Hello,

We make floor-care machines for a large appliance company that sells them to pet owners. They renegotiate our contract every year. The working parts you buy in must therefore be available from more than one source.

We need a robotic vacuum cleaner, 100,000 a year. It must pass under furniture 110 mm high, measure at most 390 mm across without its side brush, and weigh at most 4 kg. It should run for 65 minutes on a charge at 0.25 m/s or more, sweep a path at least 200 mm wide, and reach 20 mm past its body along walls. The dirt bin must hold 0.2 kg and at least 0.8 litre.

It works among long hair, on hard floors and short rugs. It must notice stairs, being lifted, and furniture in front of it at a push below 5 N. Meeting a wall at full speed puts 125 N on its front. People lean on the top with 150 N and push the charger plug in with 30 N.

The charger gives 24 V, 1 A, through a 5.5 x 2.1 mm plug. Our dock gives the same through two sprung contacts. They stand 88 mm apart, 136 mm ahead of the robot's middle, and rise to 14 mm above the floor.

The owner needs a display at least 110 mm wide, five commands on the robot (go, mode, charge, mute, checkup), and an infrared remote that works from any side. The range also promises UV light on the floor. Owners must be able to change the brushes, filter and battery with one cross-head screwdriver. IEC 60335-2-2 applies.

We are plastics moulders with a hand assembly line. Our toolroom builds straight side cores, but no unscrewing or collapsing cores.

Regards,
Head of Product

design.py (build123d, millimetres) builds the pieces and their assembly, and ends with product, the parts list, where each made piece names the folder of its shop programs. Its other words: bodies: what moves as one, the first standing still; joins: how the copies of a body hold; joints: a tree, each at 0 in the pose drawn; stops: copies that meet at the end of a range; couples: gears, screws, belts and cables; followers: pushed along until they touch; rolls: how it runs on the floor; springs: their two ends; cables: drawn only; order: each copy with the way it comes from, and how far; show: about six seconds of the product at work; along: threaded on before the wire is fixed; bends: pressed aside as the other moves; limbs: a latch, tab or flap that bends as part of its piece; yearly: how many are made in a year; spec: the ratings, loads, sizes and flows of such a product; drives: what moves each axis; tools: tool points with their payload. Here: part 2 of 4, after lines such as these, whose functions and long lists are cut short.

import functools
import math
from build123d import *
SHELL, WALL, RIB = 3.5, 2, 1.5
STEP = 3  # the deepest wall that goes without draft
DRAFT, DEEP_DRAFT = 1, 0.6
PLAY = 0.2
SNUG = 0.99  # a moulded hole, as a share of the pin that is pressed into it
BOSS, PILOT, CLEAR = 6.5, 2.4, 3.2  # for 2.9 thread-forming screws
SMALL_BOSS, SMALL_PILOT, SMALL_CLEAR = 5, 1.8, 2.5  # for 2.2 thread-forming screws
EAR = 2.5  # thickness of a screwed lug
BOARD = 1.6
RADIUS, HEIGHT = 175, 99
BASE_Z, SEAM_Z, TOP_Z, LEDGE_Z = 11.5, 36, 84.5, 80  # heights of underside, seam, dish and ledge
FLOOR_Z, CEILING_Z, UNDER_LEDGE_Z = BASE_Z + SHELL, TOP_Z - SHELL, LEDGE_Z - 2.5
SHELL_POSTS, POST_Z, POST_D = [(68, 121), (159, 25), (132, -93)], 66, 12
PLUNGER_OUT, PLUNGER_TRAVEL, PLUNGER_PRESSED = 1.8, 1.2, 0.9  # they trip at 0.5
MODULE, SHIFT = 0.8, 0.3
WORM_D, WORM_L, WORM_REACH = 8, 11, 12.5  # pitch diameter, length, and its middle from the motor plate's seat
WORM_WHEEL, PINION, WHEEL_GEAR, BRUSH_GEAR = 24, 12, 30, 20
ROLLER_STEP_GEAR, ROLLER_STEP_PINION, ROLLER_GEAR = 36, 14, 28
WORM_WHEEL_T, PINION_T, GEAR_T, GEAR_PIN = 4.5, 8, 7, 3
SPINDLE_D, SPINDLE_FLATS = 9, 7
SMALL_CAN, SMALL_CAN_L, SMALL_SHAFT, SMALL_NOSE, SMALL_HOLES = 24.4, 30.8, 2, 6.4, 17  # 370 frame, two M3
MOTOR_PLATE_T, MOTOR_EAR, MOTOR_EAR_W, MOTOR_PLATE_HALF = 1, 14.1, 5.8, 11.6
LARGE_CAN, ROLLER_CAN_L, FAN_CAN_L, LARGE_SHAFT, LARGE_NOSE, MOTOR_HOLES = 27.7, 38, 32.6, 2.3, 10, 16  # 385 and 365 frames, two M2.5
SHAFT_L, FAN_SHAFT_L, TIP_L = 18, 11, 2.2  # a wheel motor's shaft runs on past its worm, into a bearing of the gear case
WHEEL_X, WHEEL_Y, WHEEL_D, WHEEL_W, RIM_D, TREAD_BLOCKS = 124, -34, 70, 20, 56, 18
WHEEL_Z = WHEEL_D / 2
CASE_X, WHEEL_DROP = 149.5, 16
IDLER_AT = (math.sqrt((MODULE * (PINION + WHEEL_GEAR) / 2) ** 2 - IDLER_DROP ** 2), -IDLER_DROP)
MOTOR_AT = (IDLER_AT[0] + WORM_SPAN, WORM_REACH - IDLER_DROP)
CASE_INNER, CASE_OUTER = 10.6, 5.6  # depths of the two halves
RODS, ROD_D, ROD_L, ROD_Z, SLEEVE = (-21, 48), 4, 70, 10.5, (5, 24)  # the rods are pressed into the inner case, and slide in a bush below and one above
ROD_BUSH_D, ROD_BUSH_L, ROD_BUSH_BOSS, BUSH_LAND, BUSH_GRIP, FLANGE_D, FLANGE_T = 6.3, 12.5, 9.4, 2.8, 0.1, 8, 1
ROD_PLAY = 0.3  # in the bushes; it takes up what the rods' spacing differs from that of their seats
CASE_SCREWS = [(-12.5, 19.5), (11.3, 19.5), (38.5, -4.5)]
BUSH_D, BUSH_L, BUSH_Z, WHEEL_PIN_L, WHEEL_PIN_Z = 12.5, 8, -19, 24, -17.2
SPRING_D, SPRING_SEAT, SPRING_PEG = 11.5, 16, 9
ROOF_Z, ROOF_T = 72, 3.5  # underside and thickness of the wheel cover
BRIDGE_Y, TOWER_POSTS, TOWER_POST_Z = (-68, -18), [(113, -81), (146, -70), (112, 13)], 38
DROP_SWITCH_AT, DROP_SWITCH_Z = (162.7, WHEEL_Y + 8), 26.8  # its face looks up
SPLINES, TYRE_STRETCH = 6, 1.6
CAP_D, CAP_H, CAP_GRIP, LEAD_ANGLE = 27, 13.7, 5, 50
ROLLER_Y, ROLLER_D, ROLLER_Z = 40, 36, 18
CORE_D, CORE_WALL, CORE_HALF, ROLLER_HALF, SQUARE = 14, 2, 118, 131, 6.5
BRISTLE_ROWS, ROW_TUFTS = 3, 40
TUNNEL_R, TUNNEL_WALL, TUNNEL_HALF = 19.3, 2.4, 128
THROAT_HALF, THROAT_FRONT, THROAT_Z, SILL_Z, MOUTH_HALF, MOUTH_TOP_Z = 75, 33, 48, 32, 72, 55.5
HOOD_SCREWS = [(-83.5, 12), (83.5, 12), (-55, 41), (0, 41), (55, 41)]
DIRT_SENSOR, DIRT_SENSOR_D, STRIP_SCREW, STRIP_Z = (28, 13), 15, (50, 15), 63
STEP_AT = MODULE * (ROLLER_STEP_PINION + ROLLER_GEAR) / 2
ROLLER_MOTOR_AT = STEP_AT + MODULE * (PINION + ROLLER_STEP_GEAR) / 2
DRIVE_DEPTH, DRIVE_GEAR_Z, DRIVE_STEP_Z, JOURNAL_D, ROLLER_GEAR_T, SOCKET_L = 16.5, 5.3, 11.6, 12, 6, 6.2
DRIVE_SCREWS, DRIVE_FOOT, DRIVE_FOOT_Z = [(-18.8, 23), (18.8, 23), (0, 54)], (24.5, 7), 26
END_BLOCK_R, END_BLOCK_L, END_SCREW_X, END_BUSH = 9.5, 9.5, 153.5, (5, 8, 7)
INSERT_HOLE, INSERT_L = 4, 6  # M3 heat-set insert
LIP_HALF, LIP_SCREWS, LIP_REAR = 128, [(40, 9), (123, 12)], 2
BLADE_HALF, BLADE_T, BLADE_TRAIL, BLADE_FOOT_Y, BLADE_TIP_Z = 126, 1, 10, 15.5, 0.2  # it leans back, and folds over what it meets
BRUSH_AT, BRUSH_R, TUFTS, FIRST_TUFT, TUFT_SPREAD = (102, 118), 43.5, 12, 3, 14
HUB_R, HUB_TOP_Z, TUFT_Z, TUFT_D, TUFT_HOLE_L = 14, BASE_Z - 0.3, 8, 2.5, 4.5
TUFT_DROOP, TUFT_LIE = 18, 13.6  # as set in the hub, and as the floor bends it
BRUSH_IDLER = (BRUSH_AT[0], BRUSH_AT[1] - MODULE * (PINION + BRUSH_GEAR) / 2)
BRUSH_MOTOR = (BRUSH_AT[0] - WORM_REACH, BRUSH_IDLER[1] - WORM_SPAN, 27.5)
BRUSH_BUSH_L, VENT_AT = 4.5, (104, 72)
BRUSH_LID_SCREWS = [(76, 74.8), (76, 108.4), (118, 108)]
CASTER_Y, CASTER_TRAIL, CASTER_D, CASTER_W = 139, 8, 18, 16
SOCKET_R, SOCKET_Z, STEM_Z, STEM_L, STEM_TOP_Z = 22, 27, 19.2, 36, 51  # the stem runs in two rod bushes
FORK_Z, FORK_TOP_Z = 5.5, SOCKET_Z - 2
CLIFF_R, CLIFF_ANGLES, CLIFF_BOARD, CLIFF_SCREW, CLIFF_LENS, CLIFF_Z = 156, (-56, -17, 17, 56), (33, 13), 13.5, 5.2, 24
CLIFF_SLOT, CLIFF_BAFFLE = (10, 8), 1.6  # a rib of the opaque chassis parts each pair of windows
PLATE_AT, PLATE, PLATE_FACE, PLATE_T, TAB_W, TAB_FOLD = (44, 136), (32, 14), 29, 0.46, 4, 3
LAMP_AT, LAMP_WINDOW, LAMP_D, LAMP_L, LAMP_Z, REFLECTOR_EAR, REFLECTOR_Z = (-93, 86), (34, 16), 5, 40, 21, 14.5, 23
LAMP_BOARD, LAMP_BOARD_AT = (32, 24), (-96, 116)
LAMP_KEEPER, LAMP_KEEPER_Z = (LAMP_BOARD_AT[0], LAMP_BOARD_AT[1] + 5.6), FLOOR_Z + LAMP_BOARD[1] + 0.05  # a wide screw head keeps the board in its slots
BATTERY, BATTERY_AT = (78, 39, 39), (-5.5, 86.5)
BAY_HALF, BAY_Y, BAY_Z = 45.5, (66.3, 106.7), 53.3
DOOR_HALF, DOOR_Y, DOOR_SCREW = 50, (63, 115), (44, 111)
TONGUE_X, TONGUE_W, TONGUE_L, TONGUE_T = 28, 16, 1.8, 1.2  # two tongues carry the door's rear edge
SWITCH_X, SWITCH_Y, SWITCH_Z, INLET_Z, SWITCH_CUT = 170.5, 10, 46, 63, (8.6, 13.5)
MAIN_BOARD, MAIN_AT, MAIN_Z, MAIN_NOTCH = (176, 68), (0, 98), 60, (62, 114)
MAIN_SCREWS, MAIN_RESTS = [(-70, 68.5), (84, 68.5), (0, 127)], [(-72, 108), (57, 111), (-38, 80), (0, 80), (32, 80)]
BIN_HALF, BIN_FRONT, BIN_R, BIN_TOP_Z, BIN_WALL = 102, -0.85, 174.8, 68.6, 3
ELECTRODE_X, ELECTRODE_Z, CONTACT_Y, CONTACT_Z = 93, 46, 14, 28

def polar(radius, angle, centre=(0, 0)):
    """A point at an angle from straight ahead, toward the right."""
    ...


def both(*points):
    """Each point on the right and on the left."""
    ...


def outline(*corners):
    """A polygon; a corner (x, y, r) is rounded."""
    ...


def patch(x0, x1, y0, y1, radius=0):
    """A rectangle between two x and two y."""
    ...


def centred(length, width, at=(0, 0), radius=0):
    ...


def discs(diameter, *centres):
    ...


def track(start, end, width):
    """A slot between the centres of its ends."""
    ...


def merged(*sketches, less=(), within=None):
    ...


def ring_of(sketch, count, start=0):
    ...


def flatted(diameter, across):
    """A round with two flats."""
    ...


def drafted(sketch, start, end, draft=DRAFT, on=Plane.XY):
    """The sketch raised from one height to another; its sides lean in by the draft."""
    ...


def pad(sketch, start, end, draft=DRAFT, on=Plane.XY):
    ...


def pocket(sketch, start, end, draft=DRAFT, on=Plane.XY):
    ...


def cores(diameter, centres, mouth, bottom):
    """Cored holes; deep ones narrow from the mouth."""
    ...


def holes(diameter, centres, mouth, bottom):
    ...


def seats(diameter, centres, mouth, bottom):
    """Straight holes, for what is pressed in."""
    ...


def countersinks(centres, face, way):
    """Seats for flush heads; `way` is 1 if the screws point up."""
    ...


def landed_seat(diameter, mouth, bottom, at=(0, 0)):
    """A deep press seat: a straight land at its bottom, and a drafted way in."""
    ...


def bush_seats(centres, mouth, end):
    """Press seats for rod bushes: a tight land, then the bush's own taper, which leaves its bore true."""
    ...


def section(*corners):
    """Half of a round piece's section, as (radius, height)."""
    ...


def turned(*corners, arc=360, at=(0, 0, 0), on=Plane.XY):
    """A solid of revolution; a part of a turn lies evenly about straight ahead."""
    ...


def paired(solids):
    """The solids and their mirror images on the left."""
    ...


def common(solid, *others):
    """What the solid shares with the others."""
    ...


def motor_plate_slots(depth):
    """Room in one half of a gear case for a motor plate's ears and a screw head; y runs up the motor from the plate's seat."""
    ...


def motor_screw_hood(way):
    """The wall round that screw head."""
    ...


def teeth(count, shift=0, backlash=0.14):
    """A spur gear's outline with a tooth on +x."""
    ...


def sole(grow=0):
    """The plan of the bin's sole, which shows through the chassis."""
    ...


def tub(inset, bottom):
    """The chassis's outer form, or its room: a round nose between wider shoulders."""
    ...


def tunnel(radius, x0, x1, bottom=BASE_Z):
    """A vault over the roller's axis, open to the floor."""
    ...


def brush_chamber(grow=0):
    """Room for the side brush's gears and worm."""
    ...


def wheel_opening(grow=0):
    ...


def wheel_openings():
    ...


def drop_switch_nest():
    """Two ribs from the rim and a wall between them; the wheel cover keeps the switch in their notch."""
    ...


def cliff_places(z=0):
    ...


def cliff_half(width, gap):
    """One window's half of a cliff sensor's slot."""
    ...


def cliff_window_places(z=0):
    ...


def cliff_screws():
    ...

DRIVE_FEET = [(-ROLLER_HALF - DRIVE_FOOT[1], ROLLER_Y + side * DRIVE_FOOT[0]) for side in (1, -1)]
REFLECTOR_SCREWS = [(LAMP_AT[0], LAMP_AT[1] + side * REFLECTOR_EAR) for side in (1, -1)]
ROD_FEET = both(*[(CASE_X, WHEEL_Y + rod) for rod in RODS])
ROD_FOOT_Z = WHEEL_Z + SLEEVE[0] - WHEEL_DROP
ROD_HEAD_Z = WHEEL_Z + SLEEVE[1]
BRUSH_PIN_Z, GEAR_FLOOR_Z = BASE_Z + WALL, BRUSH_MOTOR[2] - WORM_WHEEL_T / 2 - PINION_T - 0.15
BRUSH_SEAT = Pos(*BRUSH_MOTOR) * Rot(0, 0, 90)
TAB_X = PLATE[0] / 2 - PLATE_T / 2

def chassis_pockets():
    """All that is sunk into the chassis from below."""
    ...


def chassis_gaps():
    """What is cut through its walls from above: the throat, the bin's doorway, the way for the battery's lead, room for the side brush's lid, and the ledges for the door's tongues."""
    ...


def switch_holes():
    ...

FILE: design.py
def make_chassis():
    motor_x, motor_y, motor_z = BRUSH_MOTOR
    with BuildPart() as chassis:
        add(tub(0, BASE_Z))
        add(tub(SHELL, FLOOR_Z), mode=Mode.SUBTRACT)
        # Roller tunnel, throat and the pocket of the end block
        add([*tunnel(TUNNEL_R + TUNNEL_WALL, -TUNNEL_HALF - TUNNEL_WALL, TUNNEL_HALF + TUNNEL_WALL, BASE_Z + 1), *tunnel(END_BLOCK_R + 2.7, 0, ROLLER_HALF + END_BLOCK_L + 9.4, BASE_Z + 1),
             *drafted(patch(-THROAT_HALF - 2.8, THROAT_HALF + 2.8, 0.5, THROAT_FRONT + 2.8), FLOOR_Z, THROAT_Z, DEEP_DRAFT)])
        # Bin bay: side walls with their ribs, and end stops
        add(paired([*drafted(patch(BIN_HALF + 0.4, BIN_HALF + 3.6, -133, 1), FLOOR_Z, ROOF_Z, DEEP_DRAFT), *drafted(patch(BIN_HALF + 0.5, BIN_HALF + 3, -138.6, -130), FLOOR_Z, SEAM_Z, DEEP_DRAFT),
                    *drafted(patch(THROAT_HALF + 2, BIN_HALF + 1, BIN_FRONT - 0.45, 1), FLOOR_Z, FLOOR_Z + 6),
                    *drafted(merged(*[patch(BIN_HALF + 2.5, BIN_HALF + 11, y - 1.2, y + 1.2) for y in (-95, -108, -121)]), FLOOR_Z, ROOF_Z - 12, DEEP_DRAFT)]))
        # Battery bay, caster socket, shell posts
        add([*drafted(patch(-BAY_HALF - EAR, BAY_HALF + EAR, BAY_Y[0] - EAR, BAY_Y[1] + EAR, 4.5), FLOOR_Z, BAY_Z + EAR, DEEP_DRAFT),
             *drafted(patch(-DOOR_HALF - EAR, DOOR_HALF + EAR, DOOR_Y[0] - EAR, DOOR_Y[1] + EAR, 5), FLOOR_Z, FLOOR_Z + 1.5, 0),
             *drafted(discs(2 * (SOCKET_R + EAR), (0, CASTER_Y)), FLOOR_Z, SOCKET_Z + EAR),
             *drafted(discs(ROD_BUSH_BOSS + 0.8, (0, CASTER_Y)), SOCKET_Z, STEM_TOP_Z, DEEP_DRAFT),
             *drafted(discs(POST_D, *both(*SHELL_POSTS)), FLOOR_Z, POST_Z, DEEP_DRAFT)])
        # Kerbs round the wheels, and ribs that locate the cover's skirt
        add(paired(drafted(merged(wheel_opening(WALL), less=[patch(0, BIN_HALF + 3, -100, 100)]), FLOOR_Z, FLOOR_Z + STEP)))
        add(paired(drop_switch_nest()))
        fin = turned((RADIUS - 11, FLOOR_Z), (RADIUS - WALL, FLOOR_Z), (RADIUS - WALL, SEAM_Z), (RADIUS - SHELL - PLAY, SEAM_Z), (RADIUS - SHELL - 0.6, SEAM_Z + STEP), (RADIUS - 6, SEAM_Z + STEP), arc=20)
        fin = common(fin, *drafted(centred(WALL, 40, (0, RADIUS)), FLOOR_Z, SEAM_Z + STEP, DEEP_DRAFT))[0]
        add([Rot(0, 0, side * angle) * fin for angle in (102, 117, 134) for side in (1, -1)])
        # Panel for the switch and the inlet, with two ribs against the push of the plug
        pad(merged(*[centred(5, 2.6, (SWITCH_X - 4.5, SWITCH_Y + side * 7.7)) for side in (1, -1)]), FLOOR_Z, INLET_Z - 8, DEEP_DRAFT)
        pad(patch(SWITCH_X - EAR - 0.1, SWITCH_X + 0.3, SWITCH_Y - 8.9, SWITCH_Y + 8.9), SEAM_Z, INLET_Z + 8, DEEP_DRAFT)
        # Lower half of the side brush's gear case, with a cradle for its motor
        add([*drafted(brush_chamber(WALL), FLOOR_Z, motor_z), *drafted(patch(motor_x - 26, motor_x + 2.3, motor_y - 14.6, motor_y + 14.6), FLOOR_Z, motor_z)])
        add([*drafted(brush_chamber(), motor_z, FLOOR_Z), *drafted(patch(motor_x - 23.6, motor_x + 0.12, motor_y - 12.3, motor_y + 12.3), motor_z, FLOOR_Z, DEEP_DRAFT),
             *drafted(discs(SMALL_CAN, (motor_y, motor_z)), motor_x - 30, motor_x - 1, 0, Plane.YZ), *drafted(discs(SMALL_NOSE + 0.1, (motor_y, motor_z)), motor_x - 1, motor_x + 3, 0, Plane.YZ)], mode=Mode.SUBTRACT)
        add([BRUSH_SEAT * slot for slot in motor_plate_slots(FLOOR_Z - motor_z)], mode=Mode.SUBTRACT)
        pad(merged(discs(BUSH_D + 7, BRUSH_AT), discs(GEAR_PIN + 3.5, BRUSH_IDLER)), FLOOR_Z, GEAR_FLOOR_Z, 0)
        # Screw bosses and rests
        bosses = [(BOSS + 0.5, both(*TOWER_POSTS), TOWER_POST_Z), (BOSS + 0.3, HOOD_SCREWS[:2], THROAT_Z), (BOSS, DRIVE_FEET, DRIVE_FOOT_Z), (BOSS, both((ELECTRODE_X, CONTACT_Y)), CONTACT_Z),
                  (BOSS + 0.8, MAIN_SCREWS[:2], MAIN_Z), (BOSS, both(LIP_SCREWS[1]), BASE_Z + 10.5), (2 * INSERT_HOLE + 1, [(END_SCREW_X, ROLLER_Y)], BASE_Z + 10.5), (BOSS + 0.3, both(DOOR_SCREW), BASE_Z + 13),
                  (SMALL_BOSS + 0.4, BRUSH_LID_SCREWS, motor_z), (SMALL_BOSS, cliff_screws(), CLIFF_Z), (SMALL_BOSS, REFLECTOR_SCREWS, REFLECTOR_Z), (ROD_BUSH_BOSS, ROD_FEET, ROD_FOOT_Z - FLANGE_T),
                  (4, MAIN_RESTS[:2], MAIN_Z), (BOSS + 0.3, [LAMP_KEEPER], LAMP_KEEPER_Z)]
        add([solid for size, centres, top in bosses for solid in drafted(discs(size, *centres), FLOOR_Z, top, DEEP_DRAFT)])
        add([*drafted(discs(BOSS, *HOOD_SCREWS[2:]), ROLLER_Z + TUNNEL_R + 1, THROAT_Z), *drafted(discs(BOSS + 0.6, MAIN_SCREWS[2]), SOCKET_Z, MAIN_Z, DEEP_DRAFT), *drafted(discs(3, *MAIN_RESTS[2:]), BAY_Z + 1, MAIN_Z),
             *drafted(merged(*[centred(4.4, 5.6, (LAMP_BOARD_AT[0] + side * (LAMP_BOARD[0] / 2 + 0.2), LAMP_BOARD_AT[1])) for side in (1, -1)]), FLOOR_Z, FLOOR_Z + 12)])
        add(chassis_pockets(), mode=Mode.SUBTRACT)
        add([*chassis_gaps(), *switch_holes()], mode=Mode.SUBTRACT)
        # Rib that keeps the battery off its plug
        stop_x = BATTERY_AT[0] + BATTERY[0] / 2 + PLAY
        pad(patch(stop_x, stop_x + WALL, BAY_Y[0] + 14, BAY_Y[1] + 1), BAY_Z, BAY_Z - 10)
        # Openings in the floor
        tabs = [centred(1.2, TAB_W + 0.6, (x + side * (TAB_X - 0.3), y)) for x, y in both(PLATE_AT) for side in (1, -1)]
        openings = [centred(*LAMP_WINDOW, LAMP_AT, 1), discs(2.2, VENT_AT, *[polar(4.5, 60 * k, VENT_AT) for k in range(6)]), *tabs, *[place * cliff_half(CLIFF_SLOT[1], 0) for place in cliff_window_places()],
                    patch(-ROLLER_HALF - DRIVE_DEPTH - 2.5, -ROLLER_HALF + 0.1, ROLLER_Y - 15.3, ROLLER_Y + 15.3)]
        add([*[solid for opening in openings for solid in drafted(opening, BASE_Z, FLOOR_Z, DEEP_DRAFT)], *wheel_openings()], mode=Mode.SUBTRACT)
        pocket(merged(sole(0.7), within=patch(-BIN_HALF, BIN_HALF, -RADIUS - 5, 0)), BASE_Z, FLOOR_Z)
        pad(merged(*[place * centred(CLIFF_BAFFLE - 0.1, CLIFF_SLOT[1] + 3) for place in cliff_places()]), FLOOR_Z, CLIFF_Z, DEEP_DRAFT)
        # Pilot holes, bores and the slot for the lamp's board
        bores = [(PILOT, both(*TOWER_POSTS), TOWER_POST_Z, TOWER_POST_Z - 10), (PILOT, HOOD_SCREWS[:2], THROAT_Z, THROAT_Z - 10), (PILOT, HOOD_SCREWS[2:], THROAT_Z, THROAT_Z - 8.5), (PILOT, DRIVE_FEET, DRIVE_FOOT_Z, FLOOR_Z),
                 (PILOT, both((ELECTRODE_X, CONTACT_Y)), CONTACT_Z, FLOOR_Z), (PILOT, MAIN_SCREWS, MAIN_Z, MAIN_Z - 11), (SMALL_PILOT, BRUSH_LID_SCREWS, motor_z, FLOOR_Z),
                 (SMALL_PILOT, cliff_screws(), CLIFF_Z, FLOOR_Z), (SMALL_PILOT, REFLECTOR_SCREWS, REFLECTOR_Z, FLOOR_Z), (CLEAR + 0.1, both(*SHELL_POSTS), POST_Z, POST_Z - SHELL),
                 (SPINDLE_D + 1, [BRUSH_AT], GEAR_FLOOR_Z, BASE_Z), (PILOT, [LAMP_KEEPER], LAMP_KEEPER_Z, FLOOR_Z)]
        add([solid for size, centres, top, bottom in bores for solid in cores(size, centres, top, bottom)], mode=Mode.SUBTRACT)
        add([*bush_seats(ROD_FEET, ROD_FOOT_Z - FLANGE_T, BASE_Z), *bush_seats([(0, CASTER_Y)], STEM_TOP_Z, (SOCKET_Z + STEM_TOP_Z) / 2)], mode=Mode.SUBTRACT)
        seats(GEAR_PIN * SNUG, [BRUSH_IDLER], GEAR_FLOOR_Z, BRUSH_PIN_Z)
        seats(BUSH_D, [BRUSH_AT], GEAR_FLOOR_Z, GEAR_FLOOR_Z - BRUSH_BUSH_L)
        pocket(centred(LAMP_BOARD[0] + 0.25, BOARD + 0.17, LAMP_BOARD_AT), FLOOR_Z + 12, FLOOR_Z, DEEP_DRAFT)
    return chassis.part


def hood_form(inset):
    profile = outline((0.9 + inset, THROAT_Z), (THROAT_FRONT + 2.4 - inset, THROAT_Z), (THROAT_FRONT + 2.3 - inset, THROAT_Z + 3.5 - inset * 0.7), (THROAT_FRONT - 7 - inset / 2, MOUTH_TOP_Z + EAR - inset, 8 - inset), (1 + inset, MOUTH_TOP_Z + EAR - inset))
    form = drafted(profile, -THROAT_HALF - 5, THROAT_HALF + 5, 0, Plane.YZ)[0]
    return common(form, *drafted(patch(-THROAT_HALF - EAR + inset, THROAT_HALF + EAR - inset, -10, 60), THROAT_Z, ROOF_Z))


def hood_room():
    return [*hood_form(EAR), *drafted(patch(-MOUTH_HALF, MOUTH_HALF, -30, 6), THROAT_Z, MOUTH_TOP_Z)]


def make_hood():
    """Closes the throat and frames the top of the bin's mouth."""
    with BuildPart() as hood:
        add(hood_form(0))
        pad(patch(-THROAT_HALF - 2.3, THROAT_HALF + 2.3, 1, 3), MOUTH_TOP_Z + 1, MOUTH_TOP_Z + 5.5)
        pad(merged(*[track(screw, (max(-THROAT_HALF, min(THROAT_HALF, screw[0])), min(screw[1], THROAT_FRONT)), 8) for screw in HOOD_SCREWS]), THROAT_Z, THROAT_Z + EAR, 0)
        pad(discs(SMALL_BOSS, *both(STRIP_SCREW)), MOUTH_TOP_Z + EAR, STRIP_Z)
        add(hood_room(), mode=Mode.SUBTRACT)
        holes(CLEAR, HOOD_SCREWS, THROAT_Z, THROAT_Z + EAR)
        holes(SMALL_PILOT, both(STRIP_SCREW), STRIP_Z, STRIP_Z - 5.7)
    return hood.part


def make_sensor_strip():
    """Presses two piezo discs onto the hood; they hear dirt strike it."""
    (x, y), top = STRIP_SCREW, STRIP_Z + WALL
    with BuildPart() as strip:
        pad(merged(outline((-x + 3, y - 3), (x - 3, y - 3), (x - 10, y + 13, 3), (10 - x, y + 13, 3)), track((-x, y), (x, y), 8), discs(DIRT_SENSOR_D + 3, *both(DIRT_SENSOR))), STRIP_Z, top, 0)
        pad(discs(DIRT_SENSOR_D + 0.6, *both(DIRT_SENSOR)), STRIP_Z, MOUTH_TOP_Z + EAR + 0.5)
        pocket(merged(discs(DIRT_SENSOR_D - 2.4, *both(DIRT_SENSOR)), *[patch(at - 1.5, at + 1.5, DIRT_SENSOR[1], y + 9) for at, _ in both(DIRT_SENSOR)]), MOUTH_TOP_Z + EAR + 0.5, STRIP_Z)
        holes(SMALL_CLEAR, both(STRIP_SCREW), STRIP_Z, top)
    return strip.part


BLADE_Y = ROLLER_Y - TUNNEL_R + PLAY


def blade_point(z, behind=0):
    """A point on the blade's front face, or behind it."""
    return BLADE_Y - (BASE_Z - z) * math.tan(math.radians(BLADE_TRAIL)) - behind, z


BLADE_SECTION = [blade_point(BASE_Z), blade_point(BLADE_TIP_Z), blade_point(BLADE_TIP_Z, BLADE_T), blade_point(BASE_Z - BLADE_T, BLADE_T), (BLADE_FOOT_Y, BASE_Z - BLADE_T), (BLADE_FOOT_Y, BASE_Z)]


def make_lip():
    """A flat strip that clamps the blade's foot to the chassis; both its long edges are bevelled, to ride over a sill."""
    low, foot = BASE_Z - EAR, BASE_Z - BLADE_T
    nose = blade_point(foot, BLADE_T + 0.3)[0]
    profile = outline((LIP_REAR, BASE_Z), (BLADE_FOOT_Y - 0.1, BASE_Z), (BLADE_FOOT_Y - 0.1, foot), (nose, foot), (nose, foot - 0.6), (nose - 1.8, low), (LIP_REAR + 2.5, low), (LIP_REAR, BASE_Z - 1))
    with BuildPart() as lip:
        pad(profile, -LIP_HALF, LIP_HALF, 0, Plane.YZ)
        pocket(merged(*[patch(side * 108, side * 140, 0, 6) for side in (1, -1)]), BASE_Z, low, 0)
        holes(CLEAR, both(*LIP_SCREWS), low, BASE_Z)
        countersinks(both(*LIP_SCREWS), low, 1)
    return lip.part


def make_blade():
    with BuildPart() as blade:
        pad(outline(*BLADE_SECTION), -BLADE_HALF, BLADE_HALF, 0, Plane.YZ)
    return blade.part


def make_door():
    with BuildPart() as door:
        pad(patch(-DOOR_HALF, DOOR_HALF, *DOOR_Y, 3), 0, EAR, 0)
        pad(merged(*[centred(TONGUE_W, 2 * TONGUE_L, at) for at in both((TONGUE_X, DOOR_Y[0]))]), EAR - TONGUE_T, EAR, 0)
        holes(CLEAR, both(DOOR_SCREW), 0, EAR)
        holes(5.9, both(DOOR_SCREW), 0, 1)
    return door.part


def make_cliff_window():
    """A well for one lens; emitter and receiver each have their own."""
    top, width = CLIFF_Z - BASE_Z, CLIFF_SLOT[1]
    with BuildPart() as window:
        pad(cliff_half(width + 3, 0.05), SHELL, top)
        pad(cliff_half(width - PLAY, 0.05), SHELL, 0, DEEP_DRAFT)
        holes(5.2, [(CLIFF_LENS, 0)], top, 1.2)
        pocket(cliff_half(width - 0.4, 1.3), top, SHELL + RIB)
    return window.part


def plate_profile(folded):
    """The charging plate along its length: two tabs rise through the floor and are folded over inside."""
    x, t, top = TAB_X + PLATE_T / 2, PLATE_T, PLATE_T + SHELL
    if folded:
        half = [(x, 0, 2 * t), (x, top + t, 2 * t), (x - t - TAB_FOLD, top + t), (x - t - TAB_FOLD, top), (x - t, top, t), (x - t, t, t)]
    else:
        end = top + TAB_FOLD - 2 * t + math.pi * 0.75 * t
        half = [(x, 0, 2 * t), (x, end), (x - t, end), (x - t, t, t)]
    return outline(*half, *[(-corner[0], *corner[1:]) for corner in reversed(half)])


def make_plate(folded=True):
    with BuildPart() as plate:
        pad(plate_profile(folded), -TAB_W / 2, TAB_W / 2, 0, Plane.XZ)
        pad(centred(PLATE_FACE, PLATE[1], radius=1), 0, PLATE_T, 0)
    return plate.part


CONTACT_T, CONTACT_W, CONTACT_BEND = 0.3, 7, 1
CONTACT_LINE = [(5, 0), (-7, 0), (-14.55, ELECTRODE_Z - CONTACT_Z), (-11.15, ELECTRODE_Z - CONTACT_Z + 4.5)]


def make_contact():
    """Leaf that presses on the bin's electrode."""
    with BuildPart() as contact:
        with BuildSketch(Plane.YZ):
            with BuildLine() as line:
                FilletPolyline(*[(y, z + CONTACT_T / 2) for y, z in CONTACT_LINE], radius=CONTACT_BEND + CONTACT_T / 2)
            trace(line_width=CONTACT_T)
        extrude(amount=CONTACT_W / 2, both=True)
        holes(CLEAR, [(0, 0)], 0, CONTACT_T)
    return contact.part


def make_lamp_window():
    length, width = LAMP_WINDOW
    with BuildPart() as window:
        pad(centred(length - 0.3, width - 0.3, radius=1), SHELL, 0, DEEP_DRAFT)
        pad(centred(length + 4, width + 4, radius=1), SHELL, SHELL + 1.2, 0)
        pocket(centred(length - 3.4, width - 3.4, radius=1), SHELL + 1.2, 1.6)
        pad(merged(*[centred(1, width - 3, (3 * k, 0)) for k in range(-4, 5)]), 1.6, 2.2, 0)  # diffusing ribs
        pad(merged(*[centred(1.8, LAMP_D - 0.4, at) for at in both((length / 2 + 1, 0))]), SHELL + 1.2, LAMP_Z - BASE_Z - LAMP_D / 2, 0)  # saddles for the lamp
    return window.part


def reflector_room():
    length, width = LAMP_WINDOW
    rim, axis = SHELL + 1.2, LAMP_Z - BASE_Z
    vault = drafted(outline((-width / 2, rim), (width / 2, rim), (width / 2 - 2, axis + 6, 5), (2 - width / 2, axis + 6, 5)), -length, length, 0, Plane.YZ)[0]
    seat = outline((-LAMP_D / 2 - 0.06, rim), (LAMP_D / 2 + 0.06, rim), (LAMP_D / 2, axis), (-LAMP_D / 2, axis))
    return [*common(vault, *drafted(centred(length + 2, 2 * width), rim, 30)), *drafted(merged(seat, discs(LAMP_D, (0, axis))), -LAMP_L / 2 - 0.1, LAMP_L / 2 + 0.1, 0, Plane.YZ),
            *drafted(centred(2 * length, 2), rim, axis + 1.5)]


def make_reflector():
    """Holds the lamp by its rubber ends and clamps the window."""
    length, width = LAMP_WINDOW
    rim, axis, ear = SHELL + 1.2, LAMP_Z - BASE_Z, REFLECTOR_Z - BASE_Z
    with BuildPart() as reflector:
        pad(outline((-width / 2 - WALL, rim), (width / 2 + WALL, rim), (width / 2 - 0.3, axis + 6 + WALL, 7), (0.3 - width / 2, axis + 6 + WALL, 7)), -length, length, 0, Plane.YZ)
        add(drafted(centred(LAMP_L + 2 * WALL, 2 * width), rim, 30), mode=Mode.INTERSECT)
        pad(outline((-width / 2 - WALL, rim), (width / 2 + WALL, rim), (width / 2 + WALL + 0.15, ear), (-width / 2 - WALL - 0.15, ear)), -3, 3, 0, Plane.YZ)
        pad(track((0, -REFLECTOR_EAR), (0, REFLECTOR_EAR), 6), ear, ear + WALL, 0)
        add(reflector_room(), mode=Mode.SUBTRACT)
        holes(SMALL_CLEAR, [(0, -REFLECTOR_EAR), (0, REFLECTOR_EAR)], ear, ear + WALL)
    return reflector.part


def fork_pocket():
    """The roller's room; the stem's boss hangs into its front."""
    room = drafted(centred(CASTER_W + 1, CASTER_D + 2, (0, -CASTER_TRAIL), 3), FORK_Z, FORK_TOP_Z - WALL)[0]
    return room.cut(*drafted(discs(ROD_D + 3.7), FORK_TOP_Z, STEM_Z - 1.2)).solids()


def fork_bowl(inset):
    return turned((0, FORK_Z + inset), (SOCKET_R - 1.6 - inset, FORK_Z + inset, 11 - inset), (SOCKET_R - 1.2 - inset, FORK_TOP_Z), (0, FORK_TOP_Z))


def fork_bore():
    return drafted(discs(2.95, (-CASTER_TRAIL, CASTER_D / 2)), -2 * SOCKET_R, 2 * SOCKET_R, 0, Plane.YZ)


def make_fork():
    """The caster's bowl, with a pocket for the roller and a seat for the steel stem."""
    collar = SOCKET_Z - FLANGE_T - 0.02
    with BuildPart() as fork:
        add(fork_bowl(0))
        add(fork_bowl(1.8), mode=Mode.SUBTRACT)
        add(common(drafted(centred(CASTER_W + 5, CASTER_D + 6.6, (0, -CASTER_TRAIL), 5), FORK_Z, FORK_TOP_Z)[0], fork_bowl(0)))
        pad(discs(ROD_D + 2.5), FORK_TOP_Z, collar, 0)
        add([*fork_pocket(), *fork_bore()], mode=Mode.SUBTRACT)
        seats(ROD_D * SNUG, [(0, 0)], collar, STEM_Z)
    return fork.part


def make_caster_roller():
    """A barrel, cored out from both ends."""
    r, half = CASTER_D / 2, CASTER_W / 2
    with BuildPart() as roller:
        with BuildSketch(Plane.XZ):
            with BuildLine():
                Polyline((r - 2, half), (1.69, half), (1.6, 0), (1.69, -half), (r - 2, -half))
                ThreePointArc((r - 2, -half), (r, 0), (r - 2, half))
            make_face()
        revolve(axis=Axis.Z)
        add([turned((3.4, side * half), (5.7, side * half), (5.55, side * 1.2), (3.55, side * 1.2)) for side in (1, -1)], mode=Mode.SUBTRACT)
    return roller.part


# ---------------------------------------------------------------- wheel modules
WORM_WHEEL_Z = WORM_WHEEL_T / 2
GEAR_Z = -WORM_WHEEL_Z - 0.5 - GEAR_T  # the output gear's inboard face
HUB_Z = WHEEL_X - CASE_X  # the wheel's middle plane
SPINDLE_END, FLATS_L = HUB_Z - 2.5, 7.5


def drive_flats(play=0):
    """The end of a spindle, and with play its socket."""
    return flatted(SPINDLE_D - 0.4 + play, SPINDLE_FLATS + play)


def gear_chamber(grow=0):
    x, y = MOTOR_AT
    return merged(discs(26.6 + 2 * grow), discs(22.2 + 2 * grow, IDLER_AT), track((0, -2.5), (IDLER_AT[0], IDLER_AT[1] + 0.7), 19 + 2 * grow), patch(IDLER_AT[0], x + 5.6 + grow, y - SHAFT_L - 0.5 - grow, y - WALL + grow))


def upright(x, *corners):
    """A round form about an upright line in the joint of the gear case."""
    return turned(*corners, on=Plane(origin=(x, 0, 0), x_dir=(0, 0, 1), z_dir=(0, 1, 0)))


def case_room(way):
    """The hollows of one half of a wheel's gear case, but for its gears' bearings: -1 inboard, 1 outboard."""
    (x, y), top = MOTOR_AT, SLEEVE[1] + 20
    tip = y - SHAFT_L - TIP_L - 0.05
    return [*drafted(gear_chamber(), 0, CASE_OUTER if way > 0 else -CASE_INNER),
            upright(x, (0, y - WALL - 1), (SMALL_NOSE / 2 + 0.05, y - WALL - 1), (SMALL_NOSE / 2 + 0.05, y - 0.55), (SMALL_CAN / 2, y - 0.03), (SMALL_CAN / 2, top), (0, top)),
            *[Pos(x, y) * slot for slot in motor_plate_slots(way * MOTOR_PLATE_HALF)],
            upright(0, (0, SPRING_SEAT - 0.3), (2, SPRING_SEAT - 0.3), (SPRING_D / 2, SPRING_SEAT), (SPRING_D / 2 + 0.3, SPRING_SEAT), (SPRING_D / 2 + 0.3, top), (0, top)),
            upright(x, (0, tip), (SMALL_SHAFT / 2 + 0.08, tip), (SMALL_SHAFT / 2 + 0.08, y - SHAFT_L), (0, y - SHAFT_L))]  # the worm's forward thrust goes into this bearing's floor


def barrel(at, radius, start):
    return upright(at, (0, start), (2.2, start), (radius, start + (radius - 2.2) / 14), (radius, SLEEVE[1] - 0.15), (radius - WALL, SLEEVE[1]), (0, SLEEVE[1]))


def guide_rod():
    """Its knurl lies within the sleeve."""
    return pin(ROD_D, ROD_L, knurled=SLEEVE[1] - SLEEVE[0] - 4, plain=ROD_Z + ROD_L - ROD_HEAD_Z + 2)


def rod_bores(start, end):
    """Press seats of both rods."""
    r = ROD_D * SNUG / 2
    return [upright(rod, (0, start), (r, start), (r, end), (0, end)) for rod in RODS]


def case_half(way):
    """Walls of the chamber, the motor's cradle, the spring's cup and the shaft's tip bearing, on one flange."""
    (x, y), (low, high), tip = MOTOR_AT, SLEEVE, MOTOR_AT[1] - SHAFT_L - TIP_L - 1.6
    rounds = [barrel(x, SMALL_CAN / 2 + WALL, y - WALL - 0.9), barrel(0, SPRING_D / 2 + 2.1, SPRING_SEAT - 3.5), upright(x, (0, tip), (2.6, tip), (2.9, y - SHAFT_L - 1), (0, y - SHAFT_L - 1))]
    rear, front = RODS if way < 0 else (RODS[0] + 4.5, x)
    flange = merged(patch(rear, front, low + 0.5, high - 0.5), outline((RODS[0] + 4.5, low + 0.5), (-14, -2), (-14, low + 0.5)), track(CASE_SCREWS[2], (CASE_SCREWS[2][0], high - 5), 6), patch(x, CASE_SCREWS[2][0], CASE_SCREWS[2][1], low + 1))
    add([*drafted(gear_chamber(WALL), 0, way * WALL + (CASE_OUTER if way > 0 else -CASE_INNER)), *drafted(flange, 0, way * WALL, 0), *rounds])
    split(bisect_by=Plane.XY, keep=Keep.TOP if way > 0 else Keep.BOTTOM)
    add(Pos(x, y) * motor_screw_hood(way)[0])


def make_inner_case(left=False):
    with BuildPart() as case:
        case_half(-1)
        add([barrel(rod, ROD_D / 2 + 2.2, SLEEVE[0]) for rod in RODS])
        add(rod_bores(0, ROD_L), mode=Mode.SUBTRACT)
        x, y = CASE_SCREWS[2]
        pad(merged(discs(SMALL_BOSS, *CASE_SCREWS[:2]), track((x - 2, y), (x, y), SMALL_BOSS)), 0, -9.5)
        pad(discs(BUSH_D + 4.6), -CASE_INNER, BUSH_Z - 1)
        pad(discs(GEAR_PIN + 4, IDLER_AT), -CASE_INNER, WHEEL_PIN_Z - 1.4)
        add(case_room(-1), mode=Mode.SUBTRACT)
        landed_seat(BUSH_D, -CASE_INNER + 1, BUSH_Z)
        holes(SPINDLE_D + 1, [(0, 0)], BUSH_Z, BUSH_Z - 1)
        landed_seat(GEAR_PIN - 0.05, -CASE_INNER + 1, WHEEL_PIN_Z, IDLER_AT)
        holes(SMALL_PILOT, CASE_SCREWS, 0, -8.3)
        if left:
            mirror(about=Plane.XY, mode=Mode.REPLACE)
    return case.part


def make_outer_case(left=False):
    with BuildPart() as case:
        case_half(1)
        pad(discs(GEAR_PIN + 3.5, IDLER_AT), CASE_OUTER, CASE_OUTER + 2.8)
        x, y = DROP_SWITCH_AT[1] - WHEEL_Y, DROP_SWITCH_Z + PLUNGER_OUT - PLUNGER_PRESSED + WHEEL_DROP - WHEEL_Z
        pad(patch(x - 2.4, x + 2.4, y - 0.05, y + WALL), CASE_OUTER + WALL, DROP_SWITCH_AT[0] - CASE_X + 0.9, DEEP_DRAFT)  # finger that meets the drop switch at the end of the travel
        add(case_room(1), mode=Mode.SUBTRACT)
        pad(discs(9.6), CASE_OUTER, GEAR_Z + GEAR_T + PLAY)
        pad(discs(GEAR_PIN + 3.5, IDLER_AT), CASE_OUTER, WORM_WHEEL_Z + PLAY)
        holes(6.22, [(0, 0)], GEAR_Z + GEAR_T, CASE_OUTER)
        holes(GEAR_PIN + 0.12, [IDLER_AT], WORM_WHEEL_Z, CASE_OUTER + 1.3)
        holes(SMALL_CLEAR, CASE_SCREWS, 0, WALL)
        if left:
            mirror(about=Plane.XY, mode=Mode.REPLACE)
    return case.part


def motor_plate_corners():
    quarter = [(MOTOR_EAR, MOTOR_EAR_W / 2), (10.5, MOTOR_EAR_W / 2), (3, MOTOR_PLATE_HALF)]
    half = [*quarter, *[(-x, y) for x, y in reversed(quarter)]]
    return [(side * x, side * y, 0.8) for side in (1, -1) for x, y in half]


SMALL_MOTOR_SCREWS = [(0, side * SMALL_HOLES / 2) for side in (1, -1)]


def make_motor_plate():
    """Screwed to a 370 motor; its ears lie in the gear case, and take the worm's thrust and the motor's torque."""
    with BuildPart() as plate:
        pad(outline(*motor_plate_corners()), 0, MOTOR_PLATE_T, 0)
        holes(SMALL_NOSE + 0.1, [(0, 0)], 0, MOTOR_PLATE_T)
        holes(CLEAR, SMALL_MOTOR_SCREWS, 0, MOTOR_PLATE_T)
    return plate.part


WORM_PITCH = math.pi * MODULE
WORM_TIP, WORM_ROOT = WORM_D / 2 + 0.9 * MODULE, WORM_D / 2 - 1.25 * MODULE
WORM_GROOVE = 0.6  # the groove's width at the root; its flanks stand at 20 degrees


def make_worm():
    """Single start, right hand; it is pressed onto the knurled end of a 2 mm motor shaft."""
    top = WORM_TIP + 0.3
    half = WORM_GROOVE / 2 + (top - WORM_ROOT) * math.tan(math.radians(20))
    groove = section((WORM_ROOT, -WORM_GROOVE / 2), (top, -half), (top, half), (WORM_ROOT, WORM_GROOVE / 2))
    one_turn = Solid.sweep(groove.face(), Edge.make_helix(WORM_PITCH, WORM_PITCH, WORM_D / 2), is_frenet=True)
    with BuildPart() as worm:
        pad(Rot(0, 0, 45) * discs(2 * WORM_TIP), 0, WORM_L, 0)
        for k in range(-3, 3):
            add(one_turn.moved(Pos(0, 0, WORM_L / 2 + k * WORM_PITCH)), mode=Mode.SUBTRACT)
        seats(SMALL_SHAFT, [(0, 0)], 0, WORM_L)
    return worm.part


def make_worm_wheel():
    """Worm wheel and pinion in one; the backlash of its straight teeth takes the worm's small lead angle."""
    with BuildPart() as gear:
        pad(teeth(WORM_WHEEL), -WORM_WHEEL_Z, WORM_WHEEL_Z, 0)
        pad(teeth(PINION, SHIFT), -WORM_WHEEL_Z, -WORM_WHEEL_Z - PINION_T, 0)
        for end in (WORM_WHEEL_Z, -WORM_WHEEL_Z - PINION_T):
            holes(GEAR_PIN + 0.3, [(0, 0)], end, -PINION_T / 2)
        pocket(merged(discs(14), less=[discs(6.6)]), WORM_WHEEL_Z, -0.25, 0)
    return gear.part


def make_wheel_gear():
    """Output gear; its hollow spindle ends in two flats for the hub."""
    top = GEAR_Z + GEAR_T
    with BuildPart() as gear:
        pad(teeth(WHEEL_GEAR, -SHIFT), GEAR_Z, top, 0)
        pocket(merged(discs(17.5), less=[discs(10)]), top, GEAR_Z + EAR)
        pad(discs(6), top, CASE_OUTER - 1, DEEP_DRAFT)
        pad(discs(SPINDLE_D + 2.5), GEAR_Z, BUSH_Z + BUSH_L + PLAY, 0)
        pad(discs(SPINDLE_D), GEAR_Z, SPINDLE_END + FLATS_L, DEEP_DRAFT)
        pad(drive_flats(), SPINDLE_END + FLATS_L, SPINDLE_END, DEEP_DRAFT)
        holes(3.4, [(0, 0)], CASE_OUTER - 1, SPINDLE_END + 11)
        holes(PILOT, [(0, 0)], SPINDLE_END, SPINDLE_END + 9)
    return gear.part


def sleeve(bore, outside, length):
    """A sintered bush's section, with a lead-in at each end."""
    r, c, flat = outside / 2, 0.25, 0.15
    return section((bore / 2, 0), (r - c - flat, 0), (r - flat, c), (r, c), (r, length - c), (r - flat, length - c), (r - c - flat, length), (bore / 2, length))


def make_spindle_bush(length=BUSH_L):
    with BuildPart() as bush:
        revolve(sleeve(SPINDLE_D + 0.12, BUSH_D + 0.1, length), Axis.Z)
    return bush.part


def make_rod_bush():
    """For the wheels' rods and the caster's stem. It is pressed in up to its flange, which is the stop, and bears at its far end."""
    bore, r, land, slope = (ROD_D + ROD_PLAY) / 2, ROD_BUSH_D / 2, FLANGE_T + BUSH_LAND, math.tan(math.radians(DEEP_DRAFT))
    with BuildPart() as bush:
        revolve(section((bore + 0.45, 0), (FLANGE_D / 2, 0), (FLANGE_D / 2, FLANGE_T), (r, FLANGE_T), (r, land - 0.4), (r - BUSH_GRIP / 2, land),
                        (r - BUSH_GRIP / 2 - (ROD_BUSH_L - land) * slope, ROD_BUSH_L), (bore, ROD_BUSH_L), (bore + ROD_BUSH_L * slope, 0.6)), Axis.Z)
    return bush.part


HUB_SOCKET = SPINDLE_END - HUB_Z


def splines():
    """Ribs on the rim that key the tyre."""
    return ring_of(patch(RIM_D / 2 - 1.5, RIM_D / 2 + 1.2, -1, 1), SPLINES, 180 / SPLINES)

def make_hub():
    """z points outboard. The boss of the gear case reaches into the dish, as a labyrinth against hair."""
    r, half = RIM_D / 2, WHEEL_W / 2
    with BuildPart() as hub:
        revolve(section((0, HUB_SOCKET - EAR), (12.4, HUB_SOCKET - EAR), (12.6, -half - 5), (14.6, -half - 5), (14.8, -half), (r + 1.5, -half), (r + 1.5, -half + RIB), (r + 0.1, -half + RIB), (r - 0.1, half), (r - 2.4, half),
                        (r - 2.7, -half + EAR), (14.7, -half + EAR), (14.6, HUB_SOCKET), (6.8, HUB_SOCKET), (6.7, HUB_SOCKET + FLATS_L - 0.5), (0, HUB_SOCKET + FLATS_L - 0.5)), Axis.Z)
        pad(ring_of(patch(13.5, r - 1.5, -0.8, 0.8), 6), -half + EAR, HUB_SOCKET + 6, DEEP_DRAFT)
        pad(splines(), -half + RIB, half, DEEP_DRAFT)
        pocket(drive_flats(0.06), HUB_SOCKET + FLATS_L, HUB_SOCKET, DEEP_DRAFT)
        holes(CLEAR, [(0, 0)], HUB_SOCKET, HUB_SOCKET - EAR)
    return hub.part


def make_tyre():
    """Two rows of staggered blocks; it is stretched onto the rim."""
    low, high = -WHEEL_W / 2 + RIB, WHEEL_W / 2
    middle, block = (low + high) / 2, merged(discs(WHEEL_D), within=patch(RIM_D / 2, WHEEL_D, -3.6, 3.6))
    with BuildPart() as tyre:
        pad(discs(WHEEL_D - 3.5), low, high, 0)
        pad(ring_of(block, TREAD_BLOCKS), middle, high, 0)
        pad(ring_of(block, TREAD_BLOCKS, 180 / TREAD_BLOCKS), middle, low, 0)
        pocket(merged(discs(RIM_D - TYRE_STRETCH), splines()), low, high, 0)
    return tyre.part


def cap_notch():
    """The way out for the lead; the cap's adhesive fills it and relieves the lead."""
    return drafted(patch(9, CAP_D, -1.5, 1.5), 0, CAP_H - 2.4)


def make_encoder_cap():
    with BuildPart() as cap:
        pad(discs(CAP_D + 0.2), 0, CAP_H)
        fillet(cap.edges().group_by(Axis.Z)[-1], 1.5)
        holes(SMALL_CAN + 0.2, [(0, 0)], 0, CAP_GRIP)
        pocket(discs(SMALL_CAN - 1), CAP_GRIP, CAP_H - 1.3)
        add(cap_notch(), mode=Mode.SUBTRACT)
    return cap.part


def tower_plan(inset=0):
    """One end of the wheel cover."""
    x0, rear = BIN_HALF + 3.6 + inset, WHEEL_Y - WHEEL_D / 2 - 4 + inset
    return outline((x0, rear), (138 - inset, rear), (138 - inset, -62.5 + inset), (157 - inset, -62.5 + inset, 5 - inset), (162 - inset, -38, 10), (162 - inset, 5 - inset), (x0, 5 - inset))


def tower_post_bores():
    return paired(drafted(discs(7.6, *TOWER_POSTS), ROOF_Z + ROOF_T, TOWER_POST_Z + EAR, DEEP_DRAFT))


def make_wheel_cover():
    """A ribbed bridge over the bin, with a tower over each wheel module."""
    top, (rear, front), motor = ROOF_Z + ROOF_T, BRIDGE_Y, (CASE_X, WHEEL_Y + MOTOR_AT[0])
    rods = [(CASE_X, WHEEL_Y + rod) for rod in RODS]
    apron = merged(track(TOWER_POSTS[2], rods[1], POST_D), patch(TOWER_POSTS[2][0], CASE_X, 0, rods[1][1]))
    roof = merged(tower_plan(), patch(-WALL, BIN_HALF + 5, rear, front), discs(CAP_D + 7, motor), apron, *[track(post, (post[0], WHEEL_Y), POST_D) for post in TOWER_POSTS],
                  less=[discs(CAP_D + 2, motor), track(motor, polar(17.5, -LEAD_ANGLE, motor), 4.5)])
    cells, first, last = [(-100 + 40 * k, -60 + 40 * k) for k in range(5)], rear + 2.5, front - 2.5
    lines = [((-100, y), (100, y)) for y in (first, (first + last) / 2, last)] + [((x, first), (x, last)) for x in range(-100, 101, 40)] + [((a, first), (b, last)) for cell in cells for a, b in (cell, cell[::-1])]
    with BuildPart() as cover:
        pad(tower_plan(), ROOF_Z, DROP_SWITCH_Z + PLAY, DEEP_DRAFT)
        pocket(tower_plan(2.2), DROP_SWITCH_Z + PLAY, ROOF_Z, DEEP_DRAFT)
        pocket(patch(WHEEL_X + WHEEL_W / 2, RADIUS, DROP_SWITCH_AT[1] - 3.6, 20), FLOOR_Z, ROOF_Z)
        pad(roof, ROOF_Z, top, DEEP_DRAFT)
        pad(discs(POST_D, *TOWER_POSTS), ROOF_Z, TOWER_POST_Z, DEEP_DRAFT)
        pad(merged(discs(ROD_BUSH_BOSS + 0.3, *rods), centred(6, 3, (CASE_X, rods[0][1] - 5))), ROOF_Z, ROD_HEAD_Z + FLANGE_T, DEEP_DRAFT)
        pad(discs(SPRING_D - 2.2, (CASE_X, WHEEL_Y)), ROOF_Z, ROOF_Z - SPRING_PEG, 8)
        holes(SPRING_D - 7.2, [(CASE_X, WHEEL_Y)], ROOF_Z - SPRING_PEG, ROOF_Z)
        add(bush_seats(rods, ROD_HEAD_Z + FLANGE_T, ROOF_Z), mode=Mode.SUBTRACT)
        holes(ROD_D + 1, rods, top, ROOF_Z)
        holes(CLEAR, TOWER_POSTS, TOWER_POST_Z, TOWER_POST_Z + STEP)
        mirror(about=Plane.YZ)
        add(tower_post_bores(), mode=Mode.SUBTRACT)
        pad(merged(*[track(start, end, RIB) for start, end in lines], *[merged(discs(12, at), less=[discs(12 - 2 * RIB, at)]) for at in both((80, (first + last) / 2))]), top, top + WALL, 0)
    return cover.part


# ---------------------------------------------------------------- roller and its drive
def drive_plan(grow=0):
    with BuildSketch() as sketch:
        add([discs(25 + 2 * grow), discs(31.6 + 2 * grow, (0, STEP_AT)), discs(27.6 + 2 * grow, (0, ROLLER_MOTOR_AT))])
        lower, upper = math.asin(3.3 / STEP_AT), math.asin(2 / (ROLLER_MOTOR_AT - STEP_AT))
        at = lambda r, y, a: ((r + grow) * math.cos(a), y + (r + grow) * math.sin(a))
        side = [at(12.5, 0, -lower), at(15.8, STEP_AT, -lower), at(15.8, STEP_AT, upper), at(13.8, ROLLER_MOTOR_AT, upper)]
        add(outline(*side, *[(-x, y) for x, y in reversed(side)]))
    return sketch.sketch


DRIVE_FOOT_Y, DRIVE_FOOT_W = DRIVE_FOOT_Z - ROLLER_Z, DRIVE_FOOT[1] + 4
DRIVE_MOTOR_SCREWS = both((MOTOR_HOLES / 2, ROLLER_MOTOR_AT))


def drive_foot_holes():
    return drafted(discs(CLEAR, *both(DRIVE_FOOT)), -DRIVE_FOOT_Y + 0.5, -100, 0, Plane.XZ)


def make_drive_case():
    with BuildPart() as case:
        for end in (0, DRIVE_DEPTH):
            pad(drive_plan(WALL), DRIVE_FOOT_W, end)
            pad(discs(SMALL_BOSS + 0.4, *DRIVE_SCREWS), DRIVE_FOOT_W, end)
        pad(patch(-DRIVE_FOOT[0] - 4, DRIVE_FOOT[0] + 4, DRIVE_FOOT_Y, DRIVE_FOOT_Y + EAR + 0.1), DRIVE_FOOT_W, 0, DEEP_DRAFT)
        pocket(drive_plan(), DRIVE_DEPTH, WALL)
        pad(discs(JOURNAL_D + 4), WALL, DRIVE_GEAR_Z - PLAY)
        pad(discs(GEAR_PIN + 4, (0, STEP_AT)), WALL, DRIVE_GEAR_Z - 0.5)
        holes(JOURNAL_D + PLAY, [(0, 0)], DRIVE_GEAR_Z, 0)
        seats(GEAR_PIN * SNUG, [(0, STEP_AT)], DRIVE_GEAR_Z, 1.2)
        holes(LARGE_NOSE + 0.1, [(0, ROLLER_MOTOR_AT)], 0, WALL)
        holes(2.8, DRIVE_MOTOR_SCREWS, 0, WALL)
        holes(SMALL_PILOT, DRIVE_SCREWS, DRIVE_DEPTH, WALL)
        add(drive_foot_holes(), mode=Mode.SUBTRACT)
    return case.part


def make_drive_lid():
    top = DRIVE_DEPTH + WALL
    with BuildPart() as lid:
        pad(merged(drive_plan(WALL), discs(SMALL_BOSS + 0.4, *DRIVE_SCREWS)), DRIVE_DEPTH, top, 0)
        pad(merged(discs(5.2), discs(GEAR_PIN + 3.5, (0, STEP_AT)), discs(7, (0, ROLLER_MOTOR_AT))), top, top + 4.2)
        pad(discs(4, (0, -4.5)), DRIVE_DEPTH, DRIVE_GEAR_Z + ROLLER_GEAR_T + PLAY)  # thrust pad for the output gear
        seats(2 * SNUG, [(0, 0)], DRIVE_DEPTH, top + STEP)
        holes(GEAR_PIN + 0.12, [(0, STEP_AT)], DRIVE_DEPTH, top + STEP)
        holes(4, [(0, ROLLER_MOTOR_AT)], DRIVE_DEPTH, top + EAR)
        holes(SMALL_CLEAR, DRIVE_SCREWS, DRIVE_DEPTH, top)
    return lid.part


def make_motor_pinion():
    with BuildPart() as pinion:
        pad(teeth(PINION, SHIFT), DRIVE_STEP_Z - 0.5, DRIVE_DEPTH - 0.3, 0)
        seats(LARGE_SHAFT * SNUG, [(0, 0)], 0, DRIVE_DEPTH)
    return pinion.part


def make_step_gear():
    top = DRIVE_STEP_Z + WORM_WHEEL_T
    with BuildPart() as gear:
        pad(teeth(ROLLER_STEP_GEAR, -SHIFT), DRIVE_STEP_Z, top, 0)
        pad(teeth(ROLLER_STEP_PINION, SHIFT), DRIVE_STEP_Z, DRIVE_GEAR_Z - 0.3, 0)
        pocket(merged(discs(22), less=[discs(7.2)]), top, DRIVE_STEP_Z + WALL, 0)
        for end in (top, DRIVE_GEAR_Z - 0.3):
            holes(GEAR_PIN + 0.3, [(0, 0)], end, DRIVE_STEP_Z - 1)
    return gear.part


def make_roller_gear():
    """Its journal has the square socket that takes the roller."""
    top = DRIVE_GEAR_Z + ROLLER_GEAR_T
    with BuildPart() as gear:
        pad(teeth(ROLLER_GEAR, -SHIFT), DRIVE_GEAR_Z, top, 0)
        pad(discs(JOURNAL_D), DRIVE_GEAR_Z, 0, DEEP_DRAFT)
        pocket(merged(discs(16.4), less=[discs(13)]), top, DRIVE_GEAR_Z + EAR)
        pocket(centred(SQUARE + PLAY, SQUARE + PLAY), 0, SOCKET_L, DEEP_DRAFT)
        pocket(centred(SQUARE + PLAY + 1, SQUARE + PLAY + 1), 0, 1, 30)
        holes(2.25, [(0, 0)], top, SOCKET_L)
    return gear.part


def make_core():
    with BuildPart() as core:
        pad(merged(discs(CORE_D), less=[discs(CORE_D - 2 * CORE_WALL)]), -CORE_HALF, CORE_HALF, 0)
    return core.part


CAP_END, CAP_HOLLOW, SHAFT_SEAT, ROLLER_SHAFT_L = ROLLER_HALF - CORE_HALF - 0.2, 5, 9, 265
FELT_D, FELT_BORE, FELT_SEAT, FELT_T = 16, 9.1, 9.4, 2


def cap_section():
    """A roller cap from the end of the tube: spigot, hair guard, neck and the felt washer's seat."""
    bore = CORE_D / 2 - CORE_WALL - 0.03
    return section((3.2, -10), (bore - 0.3, -10), (bore - 0.1, -9), (bore, 0), (11, 0), (11, WALL), (6, WALL), (5.9, CAP_END - FELT_T), (FELT_SEAT / 2, CAP_END - FELT_T), (FELT_SEAT / 2, CAP_END),
                   (0, CAP_END), (0, CAP_HOLLOW), (3, CAP_HOLLOW))


def make_drive_cap():
    with BuildPart() as cap:
        revolve(cap_section(), Axis.Z)
        tip = CAP_END + SOCKET_L - 0.1
        add(common(drafted(centred(SQUARE, SQUARE, radius=0.6), CAP_END, tip, DEEP_DRAFT)[0], *drafted(centred(SQUARE - 2.2, SQUARE - 2.2), tip, CAP_END, -35)))
        seats(END_BUSH[0] * SNUG, [(0, 0)], CAP_HOLLOW, SHAFT_SEAT)
        holes(3.2, [(0, 0)], SHAFT_SEAT, CAP_END + 4)
    return cap.part


def make_idle_cap():
    with BuildPart() as cap:
        revolve(cap_section(), Axis.Z)
        landed_seat(END_BUSH[0] * SNUG, CAP_END, CAP_HOLLOW)
    return cap.part


def make_felt():
    with BuildPart() as felt:
        pad(merged(discs(FELT_D), less=[discs(FELT_BORE)]), 0, FELT_T, 0)
    return felt.part


def make_bristle_row():
    """Nylon strip brush, wound as a V whose ends lead, so that it gathers the dirt toward the throat."""
    root, tip, length = CORE_D / 2, ROLLER_D / 2 - 0.3, 2 * CORE_HALF - 2
    spine = merged(discs(CORE_D + 3), within=patch(0, CORE_D, -2, 2), less=[discs(CORE_D + 0.06)])
    tuft = Solid.make_cone(1.3, 2.8, tip - root - 0.8, Plane(origin=(root + 0.8, 0, 0), z_dir=(1, 0, 0)))
    steps = [(k + 0.5) / ROW_TUFTS for k in range(ROW_TUFTS // 2)]
    with BuildPart() as row:
        for k in range(2):
            add(Pos(0, 0, length * k / 4) * Rot(0, 0, -90 * k) * Solid.extrude_linear_with_rotation(spine.face(), (0, 0, 0), (0, 0, length / 4), -90))
        add([Pos(0, 0, length * step) * Rot(0, 0, -360 * step) * tuft for step in steps])
        mirror(about=Plane.XY)
    return row.part


END_TAB_Y = BASE_Z - ROLLER_Z


def end_block_hole():
    return drafted(discs(CLEAR, (0, END_SCREW_X - ROLLER_HALF)), -END_TAB_Y - 0.5, 60, 0, Plane.XZ)


def make_end_block():
    """A cup with the roller's bush, and a tab for its screw; z points outboard."""
    with BuildPart() as block:
        pad(discs(2 * END_BLOCK_R), 0, END_BLOCK_L)
        pad(patch(-5, 5, END_TAB_Y - EAR, END_TAB_Y + 0.18), 0, END_SCREW_X - ROLLER_HALF + 4.5, DEEP_DRAFT)
        pocket(merged(discs(2 * END_BLOCK_R - 4), less=[discs(END_BUSH[1] + 4)]), 0, END_BLOCK_L - WALL)
        landed_seat(END_BUSH[1], 0, END_BUSH[2])
        holes(END_BUSH[0] + 0.6, [(0, 0)], END_BUSH[2], END_BLOCK_L - 1.5)
        add(end_block_hole(), mode=Mode.SUBTRACT)
    return block.part


def make_end_bush():
    bore, outside, length = END_BUSH
    with BuildPart() as bush:
        revolve(sleeve(bore + 0.06, outside + 0.1, length), Axis.Z)
    return bush.part


# ---------------------------------------------------------------- side brush
BRUSH_GEAR_Z = BRUSH_MOTOR[2] + GEAR_Z - 0.45
BRUSH_SPINDLE_Z, BRUSH_LID_Z = 8, BRUSH_MOTOR[2] + CASE_OUTER


def brush_lid_room():
    x, y, z = BRUSH_MOTOR
    along = Plane(origin=(x, y, z), z_dir=(-1, 0, 0))
    return [*drafted(brush_chamber(), z, BRUSH_LID_Z), *[BRUSH_SEAT * slot for slot in motor_plate_slots(MOTOR_PLATE_HALF)],
            turned((0, -3), (SMALL_NOSE / 2 + 0.05, -3), (SMALL_NOSE / 2 + 0.05, -0.15), (SMALL_CAN / 2, 0), (SMALL_CAN / 2, 60), (0, 60), on=along)]


def make_brush_lid():
    """Closes the side brush's gears and holds its motor."""
    (x, y, z), r = BRUSH_MOTOR, SMALL_CAN / 2 + WALL
    with BuildPart() as lid:
        add(turned((0, -WALL - 0.25), (r, -WALL), (r, 24), (0, 24.25), on=Plane(origin=(x, y, z), z_dir=(-1, 0, 0))))
        split(bisect_by=Plane.XY.offset(z))
        pad(brush_chamber(WALL), z, BRUSH_LID_Z + WALL)
        add(BRUSH_SEAT * motor_screw_hood(1)[0])
        pad(merged(track(*BRUSH_LID_SCREWS[:2], 6), track(BRUSH_LID_SCREWS[2], BRUSH_IDLER, 6)), z, z + WALL, 0)
        add(brush_lid_room(), mode=Mode.SUBTRACT)
        pad(discs(7.5, BRUSH_AT), BRUSH_LID_Z, z + WORM_WHEEL_Z + 0.4, 0)
        pad(discs(GEAR_PIN + 3.5, BRUSH_IDLER), BRUSH_LID_Z, z + WORM_WHEEL_Z + PLAY)
        holes(4.2, [BRUSH_AT], z + WORM_WHEEL_Z, BRUSH_LID_Z)
        holes(GEAR_PIN + 0.12, [BRUSH_IDLER], z + WORM_WHEEL_Z, BRUSH_LID_Z + 0.6)
        holes(SMALL_CLEAR, BRUSH_LID_SCREWS, z, z + WALL)
    return lid.part


def make_brush_gear():
    top = BRUSH_GEAR_Z + GEAR_T
    with BuildPart() as gear:
        pad(teeth(BRUSH_GEAR, -SHIFT), BRUSH_GEAR_Z, top, 0)
        pad(discs(4.1), top, BRUSH_LID_Z - PLAY, DEEP_DRAFT)
        pad(discs(SPINDLE_D), BRUSH_GEAR_Z, HUB_TOP_Z, DEEP_DRAFT)
        pad(drive_flats(), HUB_TOP_Z, BRUSH_SPINDLE_Z, DEEP_DRAFT)
        pocket(merged(discs(10.4), less=[discs(6)]), top, BRUSH_GEAR_Z + EAR)
        holes(PILOT, [(0, 0)], BRUSH_SPINDLE_Z, top - 1)
    return gear.part


def tuft_places():
    """Each tuft leaves the hub's rim along its own z, drooping toward the floor."""
    return [Rot(0, 0, 360 * k / TUFTS) * Pos(HUB_R, 0, TUFT_Z) * Rot(0, 90 + TUFT_DROOP, 0) for k in range(TUFTS)]


def make_brush_hub(drilled=True):
    top, web = HUB_TOP_Z, BRUSH_SPINDLE_Z - EAR
    with BuildPart() as hub:
        revolve(section((0, web), (HUB_R - 0.15, web, 1), (HUB_R, top), (HUB_R - 3.6, top), (HUB_R - 3.8, BRUSH_SPINDLE_Z), (6.5, BRUSH_SPINDLE_Z), (6.4, top), (0, top)), Axis.Z)
        pocket(drive_flats(0.06), top, BRUSH_SPINDLE_Z, DEEP_DRAFT)
        holes(CLEAR, [(0, 0)], web, BRUSH_SPINDLE_Z)
        countersinks([(0, 0)], web, 1)
        if drilled:
            add([place * solid for place in tuft_places() for solid in drafted(discs(TUFT_D), 1, -TUFT_HOLE_L, 0)], mode=Mode.SUBTRACT)
    return hub.part
